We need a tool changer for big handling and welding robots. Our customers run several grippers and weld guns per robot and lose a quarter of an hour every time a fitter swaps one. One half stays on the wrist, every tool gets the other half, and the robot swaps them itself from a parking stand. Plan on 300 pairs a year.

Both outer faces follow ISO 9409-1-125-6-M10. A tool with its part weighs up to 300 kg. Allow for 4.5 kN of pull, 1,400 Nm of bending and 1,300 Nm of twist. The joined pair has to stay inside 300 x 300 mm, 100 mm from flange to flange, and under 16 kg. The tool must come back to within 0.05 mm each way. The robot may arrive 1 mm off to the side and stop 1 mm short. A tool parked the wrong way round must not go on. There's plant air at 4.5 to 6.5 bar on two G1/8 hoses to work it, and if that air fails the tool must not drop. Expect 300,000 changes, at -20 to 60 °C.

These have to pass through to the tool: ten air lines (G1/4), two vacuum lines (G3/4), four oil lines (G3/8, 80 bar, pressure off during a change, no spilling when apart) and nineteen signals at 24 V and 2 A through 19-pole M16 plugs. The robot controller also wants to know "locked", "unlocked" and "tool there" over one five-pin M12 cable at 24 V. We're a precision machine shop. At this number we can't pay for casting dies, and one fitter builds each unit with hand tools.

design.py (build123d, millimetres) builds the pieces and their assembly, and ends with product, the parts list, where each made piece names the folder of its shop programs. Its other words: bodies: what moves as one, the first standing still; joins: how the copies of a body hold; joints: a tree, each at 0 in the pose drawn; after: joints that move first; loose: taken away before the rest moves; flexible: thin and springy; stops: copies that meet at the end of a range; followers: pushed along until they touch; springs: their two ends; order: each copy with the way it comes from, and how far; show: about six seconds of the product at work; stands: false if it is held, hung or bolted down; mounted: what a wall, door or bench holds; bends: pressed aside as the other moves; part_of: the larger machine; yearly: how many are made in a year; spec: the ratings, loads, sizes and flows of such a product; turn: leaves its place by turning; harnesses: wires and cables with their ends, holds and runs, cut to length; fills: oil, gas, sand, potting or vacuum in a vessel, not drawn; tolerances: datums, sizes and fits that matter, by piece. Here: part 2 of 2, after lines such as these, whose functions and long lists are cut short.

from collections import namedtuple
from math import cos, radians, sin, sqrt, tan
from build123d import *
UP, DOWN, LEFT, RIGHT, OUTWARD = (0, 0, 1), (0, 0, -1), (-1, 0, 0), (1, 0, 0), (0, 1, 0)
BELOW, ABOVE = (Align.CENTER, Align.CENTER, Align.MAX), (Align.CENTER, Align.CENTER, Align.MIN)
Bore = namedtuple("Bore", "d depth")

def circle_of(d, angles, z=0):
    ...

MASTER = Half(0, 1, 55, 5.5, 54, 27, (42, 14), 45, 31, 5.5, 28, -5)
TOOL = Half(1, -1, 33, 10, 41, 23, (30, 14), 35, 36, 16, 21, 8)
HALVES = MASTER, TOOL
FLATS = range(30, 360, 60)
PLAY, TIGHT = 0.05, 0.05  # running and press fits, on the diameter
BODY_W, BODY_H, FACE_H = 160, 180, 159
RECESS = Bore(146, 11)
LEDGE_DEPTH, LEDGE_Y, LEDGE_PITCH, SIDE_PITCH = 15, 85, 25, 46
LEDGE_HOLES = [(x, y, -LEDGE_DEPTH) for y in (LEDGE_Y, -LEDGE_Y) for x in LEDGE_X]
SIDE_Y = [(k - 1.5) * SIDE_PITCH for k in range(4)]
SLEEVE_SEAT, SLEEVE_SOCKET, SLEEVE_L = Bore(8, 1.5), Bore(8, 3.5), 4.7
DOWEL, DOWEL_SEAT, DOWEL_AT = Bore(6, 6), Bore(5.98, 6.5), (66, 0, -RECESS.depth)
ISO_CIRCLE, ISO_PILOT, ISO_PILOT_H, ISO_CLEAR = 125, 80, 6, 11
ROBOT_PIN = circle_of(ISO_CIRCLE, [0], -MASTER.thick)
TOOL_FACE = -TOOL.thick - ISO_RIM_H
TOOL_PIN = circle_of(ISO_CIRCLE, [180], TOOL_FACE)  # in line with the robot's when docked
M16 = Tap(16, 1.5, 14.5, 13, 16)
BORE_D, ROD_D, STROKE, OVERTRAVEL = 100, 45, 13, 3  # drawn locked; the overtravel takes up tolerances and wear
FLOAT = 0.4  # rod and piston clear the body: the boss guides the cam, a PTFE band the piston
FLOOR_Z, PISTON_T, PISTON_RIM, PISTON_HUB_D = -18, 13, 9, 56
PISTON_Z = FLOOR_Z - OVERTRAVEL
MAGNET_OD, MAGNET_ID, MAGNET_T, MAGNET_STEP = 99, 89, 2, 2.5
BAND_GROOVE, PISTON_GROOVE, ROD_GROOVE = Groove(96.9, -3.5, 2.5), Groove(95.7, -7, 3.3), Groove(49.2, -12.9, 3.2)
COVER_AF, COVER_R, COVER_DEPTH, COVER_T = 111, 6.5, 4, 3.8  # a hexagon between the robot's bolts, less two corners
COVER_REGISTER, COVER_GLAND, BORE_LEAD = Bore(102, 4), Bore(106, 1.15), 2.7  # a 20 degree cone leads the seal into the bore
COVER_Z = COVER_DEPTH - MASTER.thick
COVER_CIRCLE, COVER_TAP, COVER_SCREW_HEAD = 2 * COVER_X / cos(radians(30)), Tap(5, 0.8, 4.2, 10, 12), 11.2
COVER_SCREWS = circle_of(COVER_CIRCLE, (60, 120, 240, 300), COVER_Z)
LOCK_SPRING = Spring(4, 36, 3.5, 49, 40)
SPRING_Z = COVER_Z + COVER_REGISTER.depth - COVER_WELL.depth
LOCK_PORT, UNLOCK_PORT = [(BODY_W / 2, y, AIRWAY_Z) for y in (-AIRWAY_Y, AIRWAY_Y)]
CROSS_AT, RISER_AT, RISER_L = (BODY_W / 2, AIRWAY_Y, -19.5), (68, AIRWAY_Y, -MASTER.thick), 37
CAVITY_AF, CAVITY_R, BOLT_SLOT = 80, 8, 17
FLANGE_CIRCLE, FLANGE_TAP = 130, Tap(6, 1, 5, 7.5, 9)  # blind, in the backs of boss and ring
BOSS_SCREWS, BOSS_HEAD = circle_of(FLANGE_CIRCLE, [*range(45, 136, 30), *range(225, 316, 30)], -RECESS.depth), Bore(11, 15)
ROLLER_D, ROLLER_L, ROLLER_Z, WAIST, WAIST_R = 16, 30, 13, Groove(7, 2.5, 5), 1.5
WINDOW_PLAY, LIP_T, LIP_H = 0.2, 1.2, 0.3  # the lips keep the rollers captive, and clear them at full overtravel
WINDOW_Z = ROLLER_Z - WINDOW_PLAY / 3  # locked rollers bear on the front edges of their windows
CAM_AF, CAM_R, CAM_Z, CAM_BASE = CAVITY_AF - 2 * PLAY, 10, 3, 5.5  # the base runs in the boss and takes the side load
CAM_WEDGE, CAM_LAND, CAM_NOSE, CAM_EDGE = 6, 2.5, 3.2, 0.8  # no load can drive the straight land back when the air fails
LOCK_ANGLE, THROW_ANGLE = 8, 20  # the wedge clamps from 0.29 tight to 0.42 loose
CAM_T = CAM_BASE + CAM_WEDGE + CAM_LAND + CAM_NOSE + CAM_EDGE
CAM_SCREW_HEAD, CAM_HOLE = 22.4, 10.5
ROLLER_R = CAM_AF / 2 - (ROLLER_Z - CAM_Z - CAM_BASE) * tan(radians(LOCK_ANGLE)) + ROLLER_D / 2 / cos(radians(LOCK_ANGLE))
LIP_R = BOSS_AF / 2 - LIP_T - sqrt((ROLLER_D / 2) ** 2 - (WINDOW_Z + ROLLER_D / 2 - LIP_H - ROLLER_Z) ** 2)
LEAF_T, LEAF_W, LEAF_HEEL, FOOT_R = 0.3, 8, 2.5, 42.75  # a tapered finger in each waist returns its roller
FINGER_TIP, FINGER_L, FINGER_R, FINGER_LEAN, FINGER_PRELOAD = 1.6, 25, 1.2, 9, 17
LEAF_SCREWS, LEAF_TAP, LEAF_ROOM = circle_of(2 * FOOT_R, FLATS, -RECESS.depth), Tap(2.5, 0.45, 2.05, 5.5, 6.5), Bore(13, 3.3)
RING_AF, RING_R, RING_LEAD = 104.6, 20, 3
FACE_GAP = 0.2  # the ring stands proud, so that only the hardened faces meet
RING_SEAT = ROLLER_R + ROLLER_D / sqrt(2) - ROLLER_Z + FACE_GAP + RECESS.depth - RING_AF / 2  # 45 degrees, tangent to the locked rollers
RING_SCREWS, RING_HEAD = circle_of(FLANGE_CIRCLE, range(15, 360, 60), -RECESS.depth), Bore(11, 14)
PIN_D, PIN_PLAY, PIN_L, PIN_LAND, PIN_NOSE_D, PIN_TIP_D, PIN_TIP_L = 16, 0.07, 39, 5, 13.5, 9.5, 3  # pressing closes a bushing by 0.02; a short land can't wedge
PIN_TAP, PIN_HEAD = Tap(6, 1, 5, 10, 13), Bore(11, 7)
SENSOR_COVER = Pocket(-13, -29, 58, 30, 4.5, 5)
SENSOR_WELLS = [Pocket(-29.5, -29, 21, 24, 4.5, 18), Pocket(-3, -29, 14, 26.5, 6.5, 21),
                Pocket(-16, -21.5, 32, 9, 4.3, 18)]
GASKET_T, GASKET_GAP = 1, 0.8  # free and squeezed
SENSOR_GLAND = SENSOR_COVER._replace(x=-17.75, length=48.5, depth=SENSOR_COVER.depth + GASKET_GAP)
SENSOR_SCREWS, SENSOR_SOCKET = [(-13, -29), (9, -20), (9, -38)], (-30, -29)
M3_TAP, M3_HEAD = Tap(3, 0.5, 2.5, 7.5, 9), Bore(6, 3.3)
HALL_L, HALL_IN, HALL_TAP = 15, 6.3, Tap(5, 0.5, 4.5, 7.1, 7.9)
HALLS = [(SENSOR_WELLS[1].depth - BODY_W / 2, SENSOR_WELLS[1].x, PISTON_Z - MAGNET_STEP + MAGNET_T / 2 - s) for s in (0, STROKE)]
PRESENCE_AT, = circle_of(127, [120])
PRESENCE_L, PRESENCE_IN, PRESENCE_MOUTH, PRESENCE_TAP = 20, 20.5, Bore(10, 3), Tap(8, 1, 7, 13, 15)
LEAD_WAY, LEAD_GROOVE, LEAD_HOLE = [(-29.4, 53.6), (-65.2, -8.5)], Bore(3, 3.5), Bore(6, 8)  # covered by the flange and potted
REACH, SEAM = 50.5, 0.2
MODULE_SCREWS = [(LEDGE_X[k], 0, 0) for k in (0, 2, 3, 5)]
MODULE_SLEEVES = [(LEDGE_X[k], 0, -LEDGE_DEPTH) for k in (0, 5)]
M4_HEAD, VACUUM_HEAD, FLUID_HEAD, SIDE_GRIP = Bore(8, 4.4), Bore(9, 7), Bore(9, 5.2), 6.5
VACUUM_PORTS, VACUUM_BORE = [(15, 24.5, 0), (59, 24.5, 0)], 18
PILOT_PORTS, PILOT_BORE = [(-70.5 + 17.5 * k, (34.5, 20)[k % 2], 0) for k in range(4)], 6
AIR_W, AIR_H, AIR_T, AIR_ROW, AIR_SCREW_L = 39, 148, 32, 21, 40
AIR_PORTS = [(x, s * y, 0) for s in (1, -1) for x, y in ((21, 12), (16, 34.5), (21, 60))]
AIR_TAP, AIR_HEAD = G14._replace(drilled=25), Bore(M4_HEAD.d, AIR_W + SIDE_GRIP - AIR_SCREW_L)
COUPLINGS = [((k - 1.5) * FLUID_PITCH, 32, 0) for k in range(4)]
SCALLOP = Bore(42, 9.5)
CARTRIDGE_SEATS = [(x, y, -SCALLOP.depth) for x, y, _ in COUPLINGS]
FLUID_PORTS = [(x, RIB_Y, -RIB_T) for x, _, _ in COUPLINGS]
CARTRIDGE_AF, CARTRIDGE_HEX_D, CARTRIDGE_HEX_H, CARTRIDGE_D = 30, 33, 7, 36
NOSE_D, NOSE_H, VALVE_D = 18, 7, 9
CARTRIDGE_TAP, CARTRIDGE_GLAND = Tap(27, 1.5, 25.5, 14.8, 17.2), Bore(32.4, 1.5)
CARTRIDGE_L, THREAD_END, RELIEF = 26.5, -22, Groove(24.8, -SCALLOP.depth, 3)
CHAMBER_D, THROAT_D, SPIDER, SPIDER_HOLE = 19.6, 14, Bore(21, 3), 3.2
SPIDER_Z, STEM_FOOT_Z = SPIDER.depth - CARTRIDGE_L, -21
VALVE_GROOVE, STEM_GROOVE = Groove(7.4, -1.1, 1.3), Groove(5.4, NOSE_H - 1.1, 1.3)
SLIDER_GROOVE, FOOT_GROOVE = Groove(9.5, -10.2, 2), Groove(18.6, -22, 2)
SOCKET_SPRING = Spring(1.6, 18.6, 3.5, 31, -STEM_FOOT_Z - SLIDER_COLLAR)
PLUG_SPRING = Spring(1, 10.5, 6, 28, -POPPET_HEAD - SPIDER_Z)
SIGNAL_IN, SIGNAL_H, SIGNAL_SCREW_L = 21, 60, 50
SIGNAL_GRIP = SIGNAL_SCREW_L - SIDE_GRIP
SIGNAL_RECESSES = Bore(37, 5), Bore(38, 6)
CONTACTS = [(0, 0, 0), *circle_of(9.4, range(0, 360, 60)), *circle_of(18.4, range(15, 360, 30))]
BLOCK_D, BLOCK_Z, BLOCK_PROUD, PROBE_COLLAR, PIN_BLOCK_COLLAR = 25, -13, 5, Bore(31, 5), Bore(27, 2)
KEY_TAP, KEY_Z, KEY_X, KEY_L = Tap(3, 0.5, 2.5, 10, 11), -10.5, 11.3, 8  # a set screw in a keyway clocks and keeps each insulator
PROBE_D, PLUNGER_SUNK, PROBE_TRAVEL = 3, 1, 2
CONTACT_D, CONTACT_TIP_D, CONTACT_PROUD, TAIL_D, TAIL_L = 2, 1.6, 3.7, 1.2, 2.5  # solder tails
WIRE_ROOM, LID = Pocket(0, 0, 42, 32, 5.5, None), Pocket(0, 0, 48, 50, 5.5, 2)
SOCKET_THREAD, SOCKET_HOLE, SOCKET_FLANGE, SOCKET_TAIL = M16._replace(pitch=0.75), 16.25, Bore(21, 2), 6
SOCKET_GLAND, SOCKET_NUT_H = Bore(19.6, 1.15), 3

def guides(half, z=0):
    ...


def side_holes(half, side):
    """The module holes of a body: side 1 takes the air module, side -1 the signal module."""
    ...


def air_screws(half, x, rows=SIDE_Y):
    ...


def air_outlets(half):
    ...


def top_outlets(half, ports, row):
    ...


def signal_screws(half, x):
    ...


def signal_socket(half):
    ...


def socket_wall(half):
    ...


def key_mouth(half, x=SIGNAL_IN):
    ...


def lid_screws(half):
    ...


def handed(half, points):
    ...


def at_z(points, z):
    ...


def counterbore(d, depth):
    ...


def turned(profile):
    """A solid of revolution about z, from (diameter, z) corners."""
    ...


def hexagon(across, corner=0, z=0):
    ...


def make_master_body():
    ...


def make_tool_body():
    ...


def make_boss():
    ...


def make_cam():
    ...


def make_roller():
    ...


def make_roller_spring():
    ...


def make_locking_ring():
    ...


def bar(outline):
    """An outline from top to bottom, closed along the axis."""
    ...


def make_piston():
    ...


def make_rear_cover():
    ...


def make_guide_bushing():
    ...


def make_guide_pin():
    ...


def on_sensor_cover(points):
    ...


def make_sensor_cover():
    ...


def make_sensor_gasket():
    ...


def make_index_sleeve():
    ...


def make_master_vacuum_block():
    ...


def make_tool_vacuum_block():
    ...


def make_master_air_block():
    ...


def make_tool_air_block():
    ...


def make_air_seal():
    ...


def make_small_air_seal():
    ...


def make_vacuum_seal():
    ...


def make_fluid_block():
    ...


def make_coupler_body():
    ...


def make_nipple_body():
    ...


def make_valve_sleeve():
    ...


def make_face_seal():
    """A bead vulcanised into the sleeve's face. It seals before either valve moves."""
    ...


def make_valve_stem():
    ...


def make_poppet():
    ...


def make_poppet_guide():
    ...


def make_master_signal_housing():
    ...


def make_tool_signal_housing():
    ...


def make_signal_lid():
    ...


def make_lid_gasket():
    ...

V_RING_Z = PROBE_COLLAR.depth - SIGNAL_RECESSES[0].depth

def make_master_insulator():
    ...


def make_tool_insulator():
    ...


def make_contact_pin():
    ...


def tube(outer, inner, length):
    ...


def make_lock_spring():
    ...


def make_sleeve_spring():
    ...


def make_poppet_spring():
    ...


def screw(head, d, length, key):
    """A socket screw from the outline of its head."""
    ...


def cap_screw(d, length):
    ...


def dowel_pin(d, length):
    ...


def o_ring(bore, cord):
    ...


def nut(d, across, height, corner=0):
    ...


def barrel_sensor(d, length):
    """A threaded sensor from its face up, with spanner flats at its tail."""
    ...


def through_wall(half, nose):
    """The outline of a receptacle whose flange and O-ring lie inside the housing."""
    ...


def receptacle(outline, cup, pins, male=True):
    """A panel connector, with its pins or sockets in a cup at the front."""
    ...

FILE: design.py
def probe_barrel():
    with BuildPart() as part:
        end = BLOCK_Z - BLOCK_PROUD
        add(bar([(PROBE_D + 0.04, 0), (PROBE_D + 0.04, end), (TAIL_D, end), (TAIL_D, end - TAIL_L)]))
        add(bar([(PROBE_D + 0.1, -2), (PROBE_D + 0.1, -3)]))  # press ring
        counterbore(2.2, 6)
    return part.part


SPINE, OPEN, STAND_OFF = 128, 90, 60
DOCKED = STAND_OFF - FACE_GAP


def frame(half):
    return Pos(0, 0, LEDGE_Y + REACH) * Rot(0, 0, half.hand * (90 - OPEN / 2)) * Rot(90, 0, 0) * Pos(-half.hand * SPINE, 0, 0)


def vacuum(half):
    return frame(half) * Pos(0, LEDGE_Y)


def fluid(half):
    return frame(half) * Rot(0, 0, 180) * Pos(0, LEDGE_Y)


def air(half):
    return frame(half) * Pos(half.hand * BODY_W / 2, 0)


def signal(half):
    return frame(half) * Pos(-half.hand * (BODY_W / 2 + SIGNAL_IN), SIDE_PITCH)


def socket(half):
    return signal(half) * Plane(signal_socket(half), z_dir=(-half.hand, 0, 0)).location


def put(place, points, piece, way=UP, sunk=0):
    return [place * Plane(p, z_dir=way).location * Pos(0, 0, -sunk) * piece for p in points]


def seated(place, points, size, ring):
    return put(place, points, ring, UP, size.width / 2 - size.top)


def point(place, p):
    return list((place * Pos(p)).position)


def along(place, way):
    return list((place * Pos(way)).position - place.position)


M, T = frame(MASTER), frame(TOOL)
SENSOR_SIDE = M * Plane((-BODY_W / 2, SENSOR_COVER.x, SENSOR_COVER.y), x_dir=OUTWARD, z_dir=LEFT).location
POLES = [(0.5 * x, 0.5 * y, 0) for x, y, _ in CONTACTS]
M12_POLES = [*circle_of(5, range(45, 360, 90)), (0, 0, 0)]

if __name__ == "__main__":
    sleeve, fluid_block, lid, roller, leaf = make_index_sleeve(), make_fluid_block(), make_signal_lid(), make_roller(), make_roller_spring()
    m3, m5, air_screw, signal_screw = cap_screw(3, 8), cap_screw(5, 20), cap_screw(4, AIR_SCREW_L), cap_screw(4, SIGNAL_SCREW_L)
    cam_screw, cover_screw = [screw([(head, 0), (d, (d - head) / 2)], d, length, key)
                              for head, d, length, key in ((CAM_SCREW_HEAD, 10, 30, 6), (COVER_SCREW_HEAD, COVER_TAP.d, 12, 3))]
    plug, set_screw, dowel = screw([(6, 0)], 6, 6, 3), screw([(3, 0)], 3, KEY_L, 1.5), dowel_pin(DOWEL.d, 12)
    cartridge_seal, socket_seal = o_ring(28, 2), o_ring(16, 1.5)
    sensor_socket = receptacle([(12, 17.5), (12, 2), SOCKET_FLANGE, (SOCKET_FLANGE.d, 0), (SOCKET_GLAND.d, 0), SOCKET_GLAND, (M16.d, SOCKET_GLAND.depth),
                                (M16.d, -SOCKET_TAIL)], Bore(8.2, 9), M12_POLES) + extrude(hexagon(18, 1, 2), 3)  # IEC 61076-2-101
    assembly = Compound(children=[
        M * make_master_body(),  # Master body-1
        M * make_boss(),  # Boss-1
        *put(M, at_z(BOSS_SCREWS, -MASTER.thick), cap_screw(6, 35), DOWN, BOSS_HEAD.depth),  # Boss screw
        *[M * Rot(0, 0, a) * Pos(ROLLER_R, 0, ROLLER_Z) * Rot(90, 0, 0) * roller for a in FLATS],  # Roller
        *[M * Rot(0, 0, a) * Pos(FOOT_R, 0, -RECESS.depth - LEAF_T) * leaf for a in FLATS],  # Roller spring
        *put(M, LEAF_SCREWS, cap_screw(2.5, 5), DOWN, -LEAF_T),  # Leaf screw
        M * Pos(0, 0, CAM_Z) * make_cam(),  # Cam-1
        M * Pos(0, 0, CAM_Z + CAM_T) * cam_screw,  # Cam screw, thread lock-1
        M * Pos(0, 0, PISTON_Z) * make_piston(),  # Piston-1
        M * Pos(0, 0, PISTON_Z - MAGNET_STEP) * tube(MAGNET_OD, MAGNET_ID, MAGNET_T),  # Piston magnet-1
        M * Pos(0, 0, PISTON_Z + BAND_GROOVE.top - BAND_GROOVE.width) * tube(BORE_D - 2 * PLAY, BAND_GROOVE.d, 2.4),  # Guide band-1
        M * Pos(0, 0, PISTON_Z + PISTON_GROOVE.top - PISTON_GROOVE.width / 2) * o_ring(95, 2.5),  # Piston seal-1
        M * Pos(0, 0, ROD_GROOVE.top - ROD_GROOVE.width / 2) * o_ring(45, 2.5),  # Rod seal-1
        M * Pos(0, 0, SPRING_Z) * make_lock_spring(),  # Lock spring-1
        M * Pos(0, 0, COVER_Z + COVER_GLAND.depth / 2) * o_ring(103, 1.5),  # Cover seal-1
        M * Pos(0, 0, COVER_Z) * make_rear_cover(),  # Rear cover-1
        *put(M, at_z(COVER_SCREWS, COVER_Z - COVER_T), cover_screw, DOWN),  # Cover screw
        *put(M, [CROSS_AT], plug, RIGHT, 0.3) + put(M, [RISER_AT], plug, DOWN, 0.3),  # Airway plug
        *put(M, guides(MASTER), make_guide_bushing()),  # Guide bushing
        *put(M, HALLS, barrel_sensor(HALL_TAP.d, HALL_L), LEFT, HALL_IN),  # Piston sensor
        *put(M, HALLS, nut(HALL_TAP.d, 8, 2.5), LEFT),  # Piston sensor nut
        *put(M, [PRESENCE_AT], barrel_sensor(PRESENCE_TAP.d, PRESENCE_L), DOWN, PRESENCE_L - PRESENCE_IN),  # Presence sensor
        *put(M, at_z([PRESENCE_AT], -RECESS.depth), nut(PRESENCE_TAP.d, 13, 4), DOWN),  # Presence sensor nut
        SENSOR_SIDE * Pos(SENSOR_GLAND.x - SENSOR_COVER.x, 0, GASKET_T - SENSOR_GLAND.depth) * make_sensor_gasket(),  # Sensor gasket-1
        SENSOR_SIDE * make_sensor_cover(),  # Sensor cover-1
        *put(SENSOR_SIDE, on_sensor_cover([SENSOR_SOCKET]), sensor_socket),  # Sensor connector
        *[socket(h) * Pos(0, 0, -socket_wall(h) - SOCKET_GLAND.depth / 2) * socket_seal for h in HALVES],  # Connector seal
        *put(SENSOR_SIDE, on_sensor_cover([SENSOR_SOCKET]), socket_seal, UP, -SOCKET_GLAND.depth / 2),  # Connector seal
        *put(SENSOR_SIDE, on_sensor_cover(SENSOR_SCREWS), m3, UP, M3_HEAD.depth),  # Sensor cover screw
        T * make_tool_body(),  # Tool body-1
        T * make_locking_ring(),  # Locking ring-1
        *put(T, at_z(RING_SCREWS, TOOL_FACE), cap_screw(6, 16), DOWN, RING_HEAD.depth),  # Ring screw
        *put(T, guides(TOOL), make_guide_pin()),  # Guide pin
        *put(T, guides(TOOL, -TOOL.thick), cap_screw(6, 16), DOWN, PIN_HEAD.depth),  # Pin screw
        *[frame(h) * Pos(DOWEL_AT) * Pos(0, 0, -DOWEL_SEAT.depth) * dowel for h in HALVES],  # Dowel
        *[c for h in HALVES for m in (vacuum, fluid) for c in put(m(h), MODULE_SLEEVES, sleeve, UP, SLEEVE_SEAT.depth)],  # Index sleeve
        *[c for h in HALVES for c in put(frame(h), side_holes(h, 1)[1:3], sleeve, (h.hand, 0, 0), SLEEVE_SEAT.depth)],  # Index sleeve
        *[c for h in HALVES for c in put(frame(h), side_holes(h, -1)[2:], sleeve, (-h.hand, 0, 0), SLEEVE_SEAT.depth)],  # Index sleeve
        vacuum(MASTER) * make_master_vacuum_block(),  # Master vacuum block-1
        vacuum(TOOL) * make_tool_vacuum_block(),  # Tool vacuum block-1
        *put(vacuum(MASTER), VACUUM_PORTS, make_vacuum_seal()),  # Vacuum seal
        *put(vacuum(MASTER), PILOT_PORTS, make_small_air_seal()),  # Small air seal
        *[c for h in HALVES for m, head in ((vacuum, VACUUM_HEAD), (fluid, FLUID_HEAD)) for c in put(m(h), MODULE_SCREWS, m5, UP, head.depth)],  # Ledge screw
        air(MASTER) * make_master_air_block(),  # Master air block-1
        air(TOOL) * make_tool_air_block(),  # Tool air block-1
        *put(air(MASTER), AIR_PORTS, make_air_seal()),  # Air seal
        *[c for h in HALVES for c in put(air(h), air_screws(h, AIR_W), air_screw, (h.hand, 0, 0), AIR_HEAD.depth)],  # Air block screw
        *[fluid(h) * fluid_block for h in HALVES],  # Fluid block
        *[c for h in HALVES for c in put(fluid(h), CARTRIDGE_SEATS, cartridge_seal, UP, CARTRIDGE_GLAND.depth / 2)],  # Cartridge seal
        *put(fluid(TOOL), COUPLINGS, Rot(0, 0, 15) * make_coupler_body()),  # Coupler body
        *put(fluid(TOOL), COUPLINGS, make_valve_sleeve()),  # Valve sleeve
        *put(fluid(TOOL), COUPLINGS, make_face_seal()),  # Face seal
        *put(fluid(TOOL), at_z(COUPLINGS, STEM_FOOT_Z), make_sleeve_spring()),  # Sleeve spring
        *put(fluid(TOOL), COUPLINGS, make_valve_stem()),  # Valve stem
        *seated(fluid(TOOL), COUPLINGS, STEM_GROOVE, o_ring(5.4, 1)),  # Stem seal
        *seated(fluid(TOOL), COUPLINGS, SLIDER_GROOVE, o_ring(9.5, 1.5)),  # Sleeve seal
        *seated(fluid(TOOL), COUPLINGS, FOOT_GROOVE, o_ring(18, 1.5)),  # Coupler seal
        *put(fluid(MASTER), COUPLINGS, make_nipple_body()),  # Nipple body
        *put(fluid(MASTER), COUPLINGS, make_poppet()),  # Poppet
        *seated(fluid(MASTER), COUPLINGS, VALVE_GROOVE, o_ring(7.4, 1)),  # Valve seal
        *put(fluid(MASTER), at_z(COUPLINGS, SPIDER_Z), make_poppet_spring()),  # Poppet spring
        *put(fluid(MASTER), at_z(COUPLINGS, SPIDER_Z), make_poppet_guide()),  # Poppet guide
        signal(MASTER) * make_master_signal_housing(),  # Master signal housing-1
        signal(MASTER) * make_master_insulator(),  # Master insulator-1
        *put(signal(MASTER), at_z(CONTACTS, BLOCK_PROUD), probe_barrel()),  # Probe barrel
        *put(signal(MASTER), at_z(CONTACTS, BLOCK_PROUD), Cylinder(1.07, 3, align=BELOW), UP, PLUNGER_SUNK),  # Probe plunger
        signal(MASTER) * Pos(0, 0, V_RING_Z) * turned([(24.2, 0), (31, 0), (32, 4), (28, 4.4), (33, 7), (32.4, 7.5), (24.2, 4.7)]),  # V-ring-1
        socket(MASTER) * receptacle(through_wall(MASTER, [(14, 14), (14, 7), (M16.d, 7)]), Bore(12, 4), POLES),  # Master connector-1
        socket(MASTER) * Rot(0, 0, 30) * nut(M16.d, 19, SOCKET_NUT_H, 1),  # Master connector nut-1
        signal(TOOL) * make_tool_signal_housing(),  # Tool signal housing-1
        signal(TOOL) * make_tool_insulator(),  # Tool insulator-1
        *put(signal(TOOL), handed(TOOL, CONTACTS), make_contact_pin(), UP, SIGNAL_RECESSES[1].depth),  # Contact pin
        socket(TOOL) * receptacle(through_wall(TOOL, [(M16.d, 4.5)]), Bore(14, 0.5), POLES, male=False),  # Tool connector-1
        socket(TOOL) * Rot(0, 0, 30) * nut(M16.d, 21, SOCKET_NUT_H, 1),  # Tool connector nut-1
        *[c for h in HALVES for c in put(signal(h), signal_screws(h, SIGNAL_IN - SIGNAL_GRIP), signal_screw, (-h.hand, 0, 0))],  # Signal screw
        *[c for h in HALVES for c in put(signal(h), key_mouth(h, KEY_X + KEY_L), set_screw, (h.hand, 0, 0))],  # Insulator screw
        *[signal(h) * Pos(h.room_x, 0, LID.depth + GASKET_GAP - h.signal_t) * make_lid_gasket() for h in HALVES],  # Lid gasket
        *[signal(h) * Pos(h.room_x, 0, LID.depth - h.signal_t) * lid for h in HALVES],  # Signal lid
        *[c for h in HALVES for c in put(signal(h), at_z(lid_screws(h), -h.signal_t), m3, DOWN)],  # Lid screw
    ])


def named(name, count, lot=0):
    """The names of a lot of copies: lot 1 of 4 is copies 5 to 8."""
    return [f"{name}-{lot * count + k + 1}" for k in range(count)]


def made(material, finish, *names, **more):
    return {n: {"folder": n.lower().replace(" ", "_"), "material": material, "finish": finish, **more} for n in names}


def thread(size, male, start, length):
    return {"male": male, "d": size.d, "pitch": size.pitch, "from": start, "to": [*start[:2], start[2] + length]}


def threaded(what, finish, grams, size, length, male=True):
    return {"bought": what, "finish": finish, "material": "brass", "grams": grams, "threads": [thread(size, male, (0, 0, 0), length)]}


def step(copies, place=None, way=UP, travel=60):
    copies = [copies] if isinstance(copies, str) else copies
    return {"put": copies} if place is None else {"put": copies, "from": along(place, way), "travel": travel}


def group(name, steps, place, way=UP):
    return [{"group": name, "steps": steps}, step("@" + name, place, way)]


def coupler_steps(n):
    sleeve = group(f"sealed sleeve {n}", [step(f"Valve sleeve-{n}"), step(f"Face seal-{n}", T)], T, DOWN)
    stem = group(f"stem {n}", [step(f"Valve stem-{n}"), *[step(f"{seal} seal-{n}", T) for seal in ("Coupler", "Sleeve", "Stem")]], T, DOWN)
    return group(f"coupler {n}", [step(f"Coupler body-{n}"), *sleeve, step(f"Sleeve spring-{n}", T, DOWN), *stem], T)


def nipple_steps(n):
    poppet = group(f"sealed poppet {n}", [step(f"Poppet-{n}"), step(f"Valve seal-{n}", M)], M, DOWN)
    return group(f"nipple {n}", [step(f"Nipple body-{n}"), *poppet, step(f"Poppet spring-{n}", M, DOWN), step(f"Poppet guide-{n}", M, DOWN)], M)


def module_steps(half, name, cartridge_steps, contacts):
    place, k, inner, outer = frame(half), half.index, (half.hand, 0, 0), (-half.hand, 0, 0)
    connector = {"group": f"{name} receptacle", "steps": [step(f"{name} connector-1"), step(f"Connector seal-{k + 1}", place, outer)]}
    from_within = {"put": [f"@{name} receptacle"], "path": [along(place, Vector(inner) * (20, 12)[k]), along(place, (0, 0, -40))]}
    wired = [step(f"{name} signal housing-1"), step(f"Insulator screw-{k + 1}", place, inner),
             *group(f"{name} contact block", [step(f"{name} insulator-1"), step(contacts, place)], place),
             connector, from_within, step(f"{name} connector nut-1", place, outer),
             step(f"Lid gasket-{k + 1}", place, DOWN), step(f"Signal lid-{k + 1}", place, DOWN), step(named("Lid screw", 4, k), place, DOWN)]
    return [step(named("Index sleeve", 4, k), place), step([f"{name} vacuum block-1", f"Fluid block-{k + 1}"], place),
            step(named("Ledge screw", 8, k), place), step(named("Cartridge seal", 4, k), place), *[s for n in FOUR for s in cartridge_steps(n)],
            step(named("Index sleeve", 2, 4 + k), place, inner), step(f"{name} air block-1", place, inner), step(named("Air block screw", 4, k), place, inner),
            step(named("Index sleeve", 2, 6 + k), place, outer), *group(f"{name} signal module", wired, place, outer),
            step(named("Signal screw", 2, k), place, outer)]


def copies_in(steps):
    return [c for s in steps for c in (copies_in(s["steps"]) if "group" in s else s["put"]) if c[0] != "@"]


def slide(name, on, place, at, way, low, high):
    return {"name": name, "type": "slide", "on": on, "moves": name, "at": point(place, at), "axis": along(place, way), "range": [low, high]}


def bored(points, way, depth, position, size="H7"):
    """Toleranced holes, from their mouths and the way that these face."""
    return [{"at": list(Vector(p) - Vector(way) * depth), "size": size, "position": position} for p in points]


def on_flats(r, z, place):
    """A toleranced face on each side of the hexagon."""
    return [{"at": point(Rot(0, 0, a), (r, 0, z)), "place": place} for a in FLATS]


def heights(points, place):
    """Toleranced faces that set the gap between the docked halves, and so the squeeze of the port seals."""
    return [{"at": list(p), "place": place} for p in points]


def toleranced(datums, *features):
    return {"general": "ISO 2768-mK", "datums": [list(p) for p in datums], "features": list(features)}


def registered(z, fit, *features):
    """Datums: the flat face at z and the round of the lock's recess."""
    register = [0.6 * RECESS.d / 2, 0.8 * RECESS.d / 2, -RECESS.depth / 2]
    return toleranced([(60, -12, z), register], {"at": register, "size": fit}, *features)


def body_tolerances(half, *features):
    sides = [f for side in (1, -1) for f in bored(side_holes(half, side), (side * half.hand, 0, 0), 0.7, 0.05)]
    fronts = heights([(0, FACE_H / 2 - 3, 0), (0, LEDGE_Y, -LEDGE_DEPTH), (0, -LEDGE_Y, -LEDGE_DEPTH)], 0.02)
    return registered(-RECESS.depth, "H7", *bored([DOWEL_AT], UP, 3, 0.025), *bored(guides(half), UP, 9, 0.025),
                      *bored(LEDGE_HOLES, UP, 0.7, 0.05), *sides, *fronts, *features)


def module_tolerances(sockets, way, *fronts):
    seats = bored(sockets, way, 2, 0.05)
    return toleranced([(Vector(sockets[0]) + sockets[1]) / 2 + Vector(way).cross(Vector(OUTWARD)), *[f["at"] for f in seats]],
                      *seats, *heights(fronts, 0.03))


def soldered(on, place, pins):
    """Wire ends on solder tails that point down from place; pins: number and position."""
    middle = sum(map(Vector, pins.values()), Vector()) / len(pins)
    return {"on": on, "by": "solder", "at": point(place, middle), "out": along(place, DOWN), "pins": {str(n): point(place, p) for n, p in pins.items()}}


def signal_harness(half, name, length, loop):
    """Soldered to the contact block before that goes in, and long enough to solder the receptacle outside the housing."""
    cups = at_z(POLES, -socket_wall(half) - SOCKET_FLANGE.depth)
    return {"name": f"{name} signals", "after": f"@{name} contact block",
            "ends": {"contacts": soldered(f"{name} insulator-1", signal(half), dict(zip(POLE_NUMBERS, at_z(handed(half, CONTACTS), BLOCK_Z - TAIL_L)))),
                     "connector": soldered(f"{name} connector-1", socket(half), dict(zip(POLE_NUMBERS, cups)))},
            "runs": [["contacts", length, *[point(signal(half), p) for p in loop], "connector"]],
            "wires": [[f"S{n}", f"contacts.{n}", f"connector.{n}", "AWG22 PTFE white", 3] for n in POLE_NUMBERS]}


def sensor_harness(name, sensor, at, way, route, poles):
    nets = {1: ("+24V", "brown"), 2: ("UNLOCKED", "white"), 3: ("0V", "blue"), 4: ("LOCKED", "black"), 5: ("PRESENT", "grey")}
    cups = SENSOR_SIDE * Pos(on_sensor_cover([SENSOR_SOCKET])[0]) * Pos(0, 0, -SOCKET_TAIL)
    return {"name": name, "after": "Piston sensor nut-1",
            "ends": {"sensor": {"on": sensor, "by": "lead", "at": point(M, at), "out": along(M, way), "pitch": 1},
                     "m12": soldered("Sensor connector-1", cups, {n: M12_POLES[n - 1] for n in poles})},
            "runs": [["sensor", *route, "m12"]],
            "wires": [[nets[n][0], f"sensor.{k + 1}", f"m12.{n}", "AWG28 PTFE " + nets[n][1], 0.1] for k, n in enumerate(poles)]}


HALL_TAILS = [(x + HALL_IN - HALL_L, y, z) for x, y, z in HALLS]
CHANNEL = point(M, (-68, SENSOR_COVER.x, SENSOR_WELLS[2].y))
UNDER_FLANGE = [point(M, p) for p in at_z([(-35, 44), (-63, -4.7)], -RECESS.depth - LEAD_GROOVE.depth / 2)]
FOUR, SIX, POLE_NUMBERS = range(1, 5), range(1, 7), range(1, len(CONTACTS) + 1)
RADIALS = dict(zip(SIX, circle_of(2, FLATS)))
LOCK_STEPS = [step("Boss-1"), step("Presence sensor-1", M, DOWN), step("Presence sensor nut-1", M, DOWN),
              *[{"put": [f"Roller-{n}"], "path": [along(M, Vector(way) * -25), along(M, (0, 0, 40))]} for n, way in RADIALS.items()],
              step("Cam-1", M, DOWN),
              *[step(f"Roller spring-{n}", M, -Vector(way) * sin(radians(FINGER_LEAN)) - (0, 0, cos(radians(FINGER_LEAN)))) for n, way in RADIALS.items()],
              step(named("Leaf screw", 6), M, DOWN)]
MASTER_STEPS = [
    step("Master body-1"), step([*named("Guide bushing", 2), "Dowel-1", "Rod seal-1"], M), step("Airway plug-1", M, RIGHT), step("Airway plug-2", M, DOWN),
    *group("sealed piston", [step("Piston-1"), step("Piston seal-1", M, DOWN), step("Guide band-1", M), step("Piston magnet-1", M)], M, DOWN),
    step(named("Piston sensor", 2), M, LEFT), step(named("Piston sensor nut", 2), M, LEFT),
    *group("roller lock", LOCK_STEPS, M), step(named("Boss screw", 8), M, DOWN), step("Cam screw, thread lock-1", M),
    step(["Lock spring-1", "Cover seal-1"], M, DOWN), step("Rear cover-1", M, DOWN), step(named("Cover screw", 4), M, DOWN),
    step("Sensor gasket-1", M, LEFT),
    *group("sensor plate", [step("Sensor cover-1"), step("Connector seal-3", M, LEFT), step("Sensor connector-1", M, LEFT)], M, LEFT),
    step(named("Sensor cover screw", 3), M, LEFT),
    *module_steps(MASTER, "Master", nipple_steps, named("Probe barrel", 19) + named("Probe plunger", 19)),
    step([*named("Vacuum seal", 2), *named("Small air seal", 4), *named("Air seal", 6), "V-ring-1"], M)]
TOOL_STEPS = [
    step("Tool body-1"), step([*named("Guide pin", 2), "Dowel-2"], T), step("Locking ring-1", T),
    step(named("Ring screw", 6) + named("Pin screw", 2), T, DOWN), *module_steps(TOOL, "Tool", coupler_steps, named("Contact pin", 19))]
SLEEVES = {f"sleeve {n}": [f"Valve sleeve-{n}", f"Face seal-{n}", f"Sleeve spring-{n}"] for n in FOUR}
FLANGE_BACK = heights(circle_of(FLANGE_CIRCLE, [180], -RECESS.depth), 0.01)
BLACK, PROBE = "#232325 anodised", {"bought": "spring probe 3 x 17, recessed plunger, 3 A", "finish": "gold", "material": "brass"}

product = {
    "name": "Pneumatic robot tool changer",
    "yearly": 300,
    "part_of": "industrial robot",
    "stands": False,
    "mounted": ["Master body-1", "Tool body-1"],  # bolted to the robot's wrist, and to a tool that waits in its stand
    "pieces": {
        **made("aluminium 7075-T6", BLACK, "Master body", "Tool body", "Rear cover"),
        **made("aluminium 7075-T6", BLACK, "Fluid block", threads=[thread(CARTRIDGE_TAP, False, at, -CARTRIDGE_TAP.depth) for at in CARTRIDGE_SEATS]),
        **made("aluminium 6061-T6", BLACK, "Sensor cover", "Master vacuum block", "Tool vacuum block", "Master air block", "Tool air block",
               "Master signal housing", "Tool signal housing"),
        **made("aluminium 5052-H32", BLACK, "Signal lid"),
        **made("stainless steel 440C", "stainless steel", "Boss", "Cam", "Roller", "Guide pin", "Guide bushing"),
        **made("stainless steel 440C", "#6e2228 oxide", "Locking ring"),
        **made("stainless steel 303", "stainless steel", "Piston", "Index sleeve", "Poppet guide"),
        **made("stainless steel 303", "blackened steel", "Valve sleeve", "Valve stem", "Poppet"),
        **made("stainless steel 303", "blackened steel", "Coupler body", "Nipple body",
               threads=[thread(CARTRIDGE_TAP, True, (0, 0, THREAD_END), RELIEF.top - RELIEF.width - THREAD_END)]),
        **made("stainless spring steel 301", "stainless steel", "Roller spring", flexible=True),
        **made("spring steel", "blackened steel", "Lock spring"),
        **made("stainless steel 304", "stainless steel", "Sleeve spring", "Poppet spring"),
        **made("rubber NBR", "black rubber", "Vacuum seal", "Air seal", "Small air seal", "Face seal", "Lid gasket", "Sensor gasket"),
        **made("PEEK", "black plastic", "Master insulator", "Tool insulator"),
        **made("brass C360", "gold", "Contact pin"),
        # Socket cap screws are class 12.9, the others 10.9; screws and sensors take thread lock, the airway plugs sealant
        **{name: {"bought": size, "finish": "blackened steel"} for name, size in {
            "Boss screw": "ISO4762 M6x35", "Cam screw, thread lock": "ISO10642 M10x30", "Cover screw": "ISO10642 M5x12", "Airway plug": "ISO4026 M6x6",
            "Sensor cover screw": "ISO4762 M3x8", "Lid screw": "ISO4762 M3x8", "Ring screw": "ISO4762 M6x16", "Pin screw": "ISO4762 M6x16",
            "Ledge screw": "ISO4762 M5x20", "Air block screw": "ISO4762 M4x40", "Signal screw": "ISO4762 M4x50", "Leaf screw": "ISO4762 M2.5x5",
            "Dowel": "ISO2338 6x12", "Insulator screw": "ISO4026 M3x8", "Piston sensor nut": "ISO4035 M5x0.5", "Presence sensor nut": "ISO4035 M8x1"}.items()},
        **{name: {"bought": "ORING " + size, "material": "rubber NBR"} for name, size in {
            "Piston seal": "95x2.5", "Rod seal": "45x2.5", "Cover seal": "103x1.5", "Cartridge seal": "28x2", "Valve seal": "7.4x1",
            "Stem seal": "5.4x1", "Sleeve seal": "9.5x1.5", "Coupler seal": "18x1.5", "Connector seal": "16x1.5"}.items()},
        "Guide band": {"bought": "split PTFE guide ring 100 x 96.9 x 2.4", "material": "PTFE", "finish": "dark grey plastic", "grams": 3, "flexible": True},
        "V-ring": {"bought": "V-ring seal VA 25", "material": "rubber NBR", "finish": "black rubber", "grams": 2},
        "Piston magnet": {"bought": "bonded ring magnet 99 x 89 x 2, radial poles", "material": "magnet NdFeB", "finish": "dark grey plastic", "grams": 18},
        "Probe barrel": PROBE,
        "Probe plunger": PROBE,
        "Piston sensor": threaded("Hall switch M5x0.5 x 15 with leads, 20 mT, PNP 10-30 V 0.2 W", "black plastic", 2, HALL_TAP, HALL_L - 3),
        "Presence sensor": threaded("inductive sensor M8x1 x 20 with leads, PNP 10-30 V 0.2 W", "black plastic", 5, PRESENCE_TAP, PRESENCE_L - 3),
        "Sensor connector": threaded("M12 male panel receptacle, 5 poles, 60 V 4 A", "nickel", 18, M16, -SOCKET_TAIL),
        "Master connector": threaded("male rear-mount receptacle, 19 poles, 60 V 3 A", "blackened steel", 20, SOCKET_THREAD, 7),
        "Tool connector": threaded("female rear-mount receptacle, 19 poles, 60 V 3 A", "nickel", 16, SOCKET_THREAD, 4.5),
        "Master connector nut": threaded("panel nut M16x0.75, 19 across", "blackened steel", 3, SOCKET_THREAD, SOCKET_NUT_H, male=False),
        "Tool connector nut": threaded("panel nut M16x0.75, 21 across", "nickel", 4, SOCKET_THREAD, SOCKET_NUT_H, male=False),
    },
    "bodies": {
        "master": ["Master body-1"],
        "tool": [c for c in copies_in(TOOL_STEPS) if c not in sum(SLEEVES.values(), [])],
        "piston": ["Piston-1", "Piston seal-1", "Piston magnet-1", "Cam-1", "Cam screw, thread lock-1"],
        **{f"roller {n}": [f"Roller-{n}"] for n in SIX},
        **SLEEVES,
        **{f"poppet {n}": [f"Poppet-{n}", f"Valve seal-{n}"] for n in FOUR},
        **{f"probe {n}": [f"Probe plunger-{n}"] for n in POLE_NUMBERS},
    },
    "joins": [
        ["Piston magnet-1", "Piston-1", "glue"],
        # The vacuum seals are pushed in and the V-ring is stretched on, both by hand
        *[[c, into, "press"] for copies, into in (
            ([*named("Guide bushing", 2), "Dowel-1"], "Master body-1"), (["Dowel-2"], "Tool body-1"), (named("Vacuum seal", 2), "Master vacuum block-1"),
            (["Master insulator-1"], "Master signal housing-1"), ([*named("Probe barrel", 19), "V-ring-1"], "Master insulator-1"),
            (["Tool insulator-1"], "Tool signal housing-1"), (named("Contact pin", 19), "Tool insulator-1")) for c in copies],
        *[[c, "Master vacuum block-1", "snap"] for c in named("Small air seal", 4)],
        *[[c, "Master air block-1", "snap"] for c in named("Air seal", 6)],
        *[[f"Face seal-{n}", f"Valve sleeve-{n}", "overmould"] for n in FOUR],
        *[[f"Valve stem-{n}", f"Coupler body-{n}", "press"] for n in FOUR],
        *[[f"Poppet guide-{n}", f"Nipple body-{n}", "press"] for n in FOUR],
    ],
    "joints": [
        {"name": "dock", "type": "turn-slide", "on": "master", "moves": "tool", "loose": True,
         "at": point(M, (SPINE - STAND_OFF / 2, 0, STAND_OFF / 2)), "axis": along(M, DOWN), "about": [0, 0, -1],
         "range": {"turn": [0, OPEN], "slide": [0, DOCKED]}, "after": {"piston": -STROKE, "dock.turn": OPEN}},
        slide("piston", "master", M, (0, 0, PISTON_Z), UP, -STROKE, OVERTRAVEL),
        *[slide(f"roller {n}", "master", M, Vector(way) * ROLLER_R + (0, 0, ROLLER_Z), way, -4, LIP_R - ROLLER_R) for n, way in RADIALS.items()],
        *[slide(f"sleeve {n}", "tool", fluid(TOOL), at, DOWN, 0, NOSE_H) for n, at in zip(FOUR, COUPLINGS)],
        *[slide(f"poppet {n}", "master", fluid(MASTER), at, DOWN, 0, NOSE_H) for n, at in zip(FOUR, COUPLINGS)],
        *[slide(f"probe {n}", "master", signal(MASTER), at, DOWN, 0, PROBE_TRAVEL) for n, at in zip(POLE_NUMBERS, CONTACTS)],
    ],
    "stops": [
        {"joint": "piston", "at": OVERTRAVEL, "between": ["Piston-1", "Master body-1"]},  # with a tool it stalls on the rollers near 0
        {"joint": "piston", "at": -STROKE, "between": ["Piston-1", "Rear cover-1"]},
        {"joint": "dock.slide", "at": DOCKED, "between": ["Locking ring-1", "Boss-1"]},
        *[{"joint": f"sleeve {n}", "at": 0, "between": [f"Valve sleeve-{n}", f"Coupler body-{n}"]} for n in FOUR],
        *[{"joint": f"poppet {n}", "at": 0, "between": [f"Poppet-{n}", f"Nipple body-{n}"]} for n in FOUR],
    ],
    "followers": [
        *[{"joint": f"roller {n}", "between": [f"Roller-{n}", "Cam-1"], "toward": -1} for n in SIX],
        *[{"joint": f"sleeve {n}", "between": [f"Valve sleeve-{n}", f"Nipple body-{5 - n}"], "toward": -1} for n in FOUR],
        *[{"joint": f"poppet {n}", "between": [f"Poppet-{n}", f"Valve stem-{5 - n}"], "toward": -1} for n in FOUR],
        *[{"joint": f"probe {n}", "between": [f"Probe plunger-{n}", f"Contact pin-{n}"], "toward": -1} for n in POLE_NUMBERS],
    ],
    "bends": [["V-ring-1", "Tool signal housing-1"]],  # its lip
    "springs": [
        *[{"copy": f"Roller spring-{n}", "from": ["master", point(M, LEAF_SCREWS[n - 1])],
           "to": [f"roller {n}", point(M, Vector(way) * (ROLLER_R + WAIST.d / 2) + (0, 0, ROLLER_Z))]} for n, way in RADIALS.items()],
        {"copy": "Lock spring-1", "from": ["master", point(M, (0, 0, SPRING_Z))], "to": ["piston", point(M, (0, 0, SPRING_Z + LOCK_SPRING.fitted_length))]},
        *[{"copy": f"{valve.title()} spring-{n}", "from": [body, point(fluid(half), (x, y, z))],
           "to": [f"{valve} {n}", point(fluid(half), (x, y, z + spring.fitted_length))]}
          for valve, body, half, spring, z in (("sleeve", "tool", TOOL, SOCKET_SPRING, STEM_FOOT_Z), ("poppet", "master", MASTER, PLUG_SPRING, SPIDER_Z))
          for n, (x, y, _) in zip(FOUR, COUPLINGS)],
    ],
    "harnesses": [
        sensor_harness("Lock sensor", "Piston sensor-1", HALL_TAILS[0], LEFT, [60, CHANNEL], (1, 3, 4)),
        sensor_harness("Unlock sensor", "Piston sensor-2", HALL_TAILS[1], LEFT, [60, CHANNEL], (1, 3, 2)),
        sensor_harness("Tool sensor", "Presence sensor-1", (*PRESENCE_AT[:2], -PRESENCE_IN), DOWN, [130, *UNDER_FLANGE, CHANNEL], (1, 3, 5)),
        signal_harness(MASTER, "Master", 60, []),
        signal_harness(TOOL, "Tool", 60, []),
    ],
    "fills": [{"in": "Master body-1", "of": "silicone potting", "litres": 0.001}],  # in the lead groove
    "order": [*MASTER_STEPS, *group("tool half", TOOL_STEPS, T, DOWN)],
    "show": [{"move": {joint: to}, "seconds": seconds} for joint, to, seconds in (
        ("piston", -STROKE, 0.8), ("dock.turn", OPEN, 1), ("dock.slide", DOCKED, 0.8), ("piston", 0, 0.8),
        ("piston", -STROKE, 0.6), ("dock.slide", 0, 0.6), ("dock.turn", 0, 1), ("piston", 0, 0.8))],
    "tolerances": {
        "Master body": body_tolerances(MASTER, *bored(ROBOT_PIN, DOWN, 5, 0.05), *bored([(0, 0, COVER_Z)], DOWN, 2.5, 0.05),
                                       *bored([(0, 0, -30), (0, 0, -12)], UP, 0, 0.05, "H8")),
        "Tool body": body_tolerances(TOOL, *bored([*TOOL_PIN, (0, 0, TOOL_FACE)], DOWN, 5, 0.05)),
        # Windows, seats, wedge and rollers together move a locked roller by 0.1 at most
        "Boss": registered(0, "h6", *bored([DOWEL_AT], DOWN, 3, 0.025), *on_flats(CAVITY_AF / 2, 2, 0.02),
                           *on_flats(ROLLER_R, WINDOW_Z + (ROLLER_D + WINDOW_PLAY) / 2, 0.02), *FLANGE_BACK),
        "Locking ring": registered(FACE_GAP, "h6", *bored([DOWEL_AT], DOWN, 3, 0.025),
                                   *on_flats((RING_AF + RING_SEAT) / 2, RING_SEAT / 2 - RECESS.depth, 0.02), *FLANGE_BACK),
        "Cam": toleranced([(15, 0, 0), (0, 0, CAM_BASE)], *on_flats(CAM_AF / 2, CAM_BASE / 2, 0.015),
                          *on_flats(CAM_AF / 2 - CAM_WEDGE / 2 * tan(radians(LOCK_ANGLE)), CAM_BASE + CAM_WEDGE / 2, 0.015),
                          *on_flats(CAM_AF / 2 - CAM_WEDGE * tan(radians(LOCK_ANGLE)), CAM_BASE + CAM_WEDGE + CAM_LAND / 2, 0.015)),
        "Roller": toleranced([(ROLLER_D / 2, 0, 5)], *[{"at": [ROLLER_D / 2, 0, z], "size": "h6"} for z in (5, -5)]),
        "Piston": toleranced([(15, 0, CAM_Z - PISTON_Z), (ROD_D / 2, 0, 10)], {"at": [ROD_D / 2, 0, 10], "size": "h8"},
                             *[{"at": [g.d / 2, 0, g.top - g.width / 2], "size": "h8"} for g in (BAND_GROOVE, PISTON_GROOVE)],
                             {"at": [(BORE_D - FLOAT) / 2, 0, PISTON_GROOVE.top + 0.5], "size": "h9"}),
        "Rear cover": toleranced([(COVER_AF / 2 - 1, 0, 0), (COVER_REGISTER.d / 2, 0, 2)], {"at": [COVER_REGISTER.d / 2, 0, 2], "size": "h7"},
                                 {"at": [ISO_PILOT / 2, 0, -COVER_T - 3], "size": "h7", "position": 0.05}),
        "Fluid block": module_tolerances(MODULE_SLEEVES, DOWN, (0, 0, 0), (0, REACH - 3, -SCALLOP.depth)),
        **{name: toleranced([(CARTRIDGE_D / 2 - 1, 0, RELIEF.top), (SPIDER.d / 2, 0, SPIDER_Z - 1)], *heights([(CARTRIDGE_AF / 2 - 1, 0, 0)], 0.03))
           for name in ("Coupler body", "Nipple body")},
        **{name: module_tolerances(MODULE_SLEEVES, DOWN, (0, 0, 0)) for name in ("Master vacuum block", "Tool vacuum block")},
        **{f"{name} {module}": module_tolerances(sockets, (side * h.hand, 0, 0), (h.hand * 5, SIDE_PITCH / 2, 0)) for h, name in zip(HALVES, ("Master", "Tool"))
           for module, sockets, side in (("air block", air_screws(h, 0, SIDE_Y[1:3]), -1), ("signal housing", signal_screws(h, SIGNAL_IN), 1))},
    },

    "spec": {
        "volts": 24,
        "celsius": [-35, 80],
        "mates": [["Master body-1", "robot tool 125", point(M, (0, 0, -MASTER.thick)), along(M, DOWN)],
                  ["Tool body-1", "robot flange 125", point(T, (0, 0, TOOL_FACE)), along(T, DOWN)],
                  ["Master body-1", "G1/8 port", point(M, LOCK_PORT), along(M, RIGHT)],
                  ["Sensor connector-1", "M12 male"],
                  *[[copy, port, point(place, at), along(place, way)] for h, name in zip(HALVES, ("Master", "Tool")) for copy, port, place, at, way in (
                      (f"{name} vacuum block-1", "G3/4 port", vacuum(h), top_outlets(h, VACUUM_PORTS, h.vacuum_row)[0], OUTWARD),
                      (f"{name} vacuum block-1", "G1/4 port", vacuum(h), top_outlets(h, PILOT_PORTS, h.pilot_rows[1])[1], OUTWARD),
                      (f"{name} air block-1", "G1/4 port", air(h), air_outlets(h)[0], (h.hand, 0, 0)),
                      (f"Fluid block-{h.index + 1}", "G3/8 port", fluid(h), FLUID_PORTS[0], DOWN))]],
        "work": [{"drive": "piston", "by": "fluid", "out": "roller 1", "travel": 3.8, "rated": 4700}],
        "loads": [{"on": "Boss-1", "newtons": 10200, "way": along(M, UP)}, {"on": "Locking ring-1", "newtons": 10200, "way": along(T, UP)},
                  {"on": "Boss-1", "newtons": 9000, "way": along(M, UP), "at": point(M, (0, -ROLLER_R, ROLLER_Z + ROLLER_D / 2))},
                  {"on": "Guide pin-1", "newtons": 8600, "way": along(T, RIGHT), "at": point(T, guides(TOOL, PIN_LAND / 2)[0])},
                  {"on": "Fluid block-2", "newtons": 4900, "way": along(T, DOWN), "at": point(fluid(TOOL), (0, *CARTRIDGE_SEATS[0][1:]))},
                  {"in": "Master body-1", "bar": 7}, {"in": "Master air block-1", "bar": 10},
                  {"in": "Valve sleeve-1", "bar": 100}, {"in": "Nipple body-1", "bar": 100}],
        "flows": [{"of": "air", "bar": 7, "in": point(M, Vector(port) - (3, 0, 0)), "out": point(M, room), "bore": 2} for port, room in (
                      (LOCK_PORT, (35, 0, COVER_Z + 10)), (UNLOCK_PORT, (BORE_D / 2 - 1, 0, FLOOR_Z - 1.5)))] + [
            {"of": "air", "bar": 10, "in": point(air(MASTER), (AIR_W - 3, AIR_PORTS[0][1], -AIR_ROW)),
             "out": point(air(MASTER), (*AIR_PORTS[0][:2], -1)), "bore": 8},
            *[{"of": "oil", "bar": 100, "in": point(fluid(h), Vector(port) + (0, 0, 3)), "out": point(fluid(h), Vector(at) + mouth),
               "open": {f"{valve} {n}": NOSE_H - FACE_GAP}, "shut": {f"{valve} {n}": 0}, "bore": 5}
              for h, valve, mouth in ((MASTER, "poppet", (0, 0, 0.5)), (TOOL, "sleeve", (0, 0, NOSE_H + 0.5)))
              for n, port, at in zip(FOUR, FLUID_PORTS, COUPLINGS)]],
    },
}
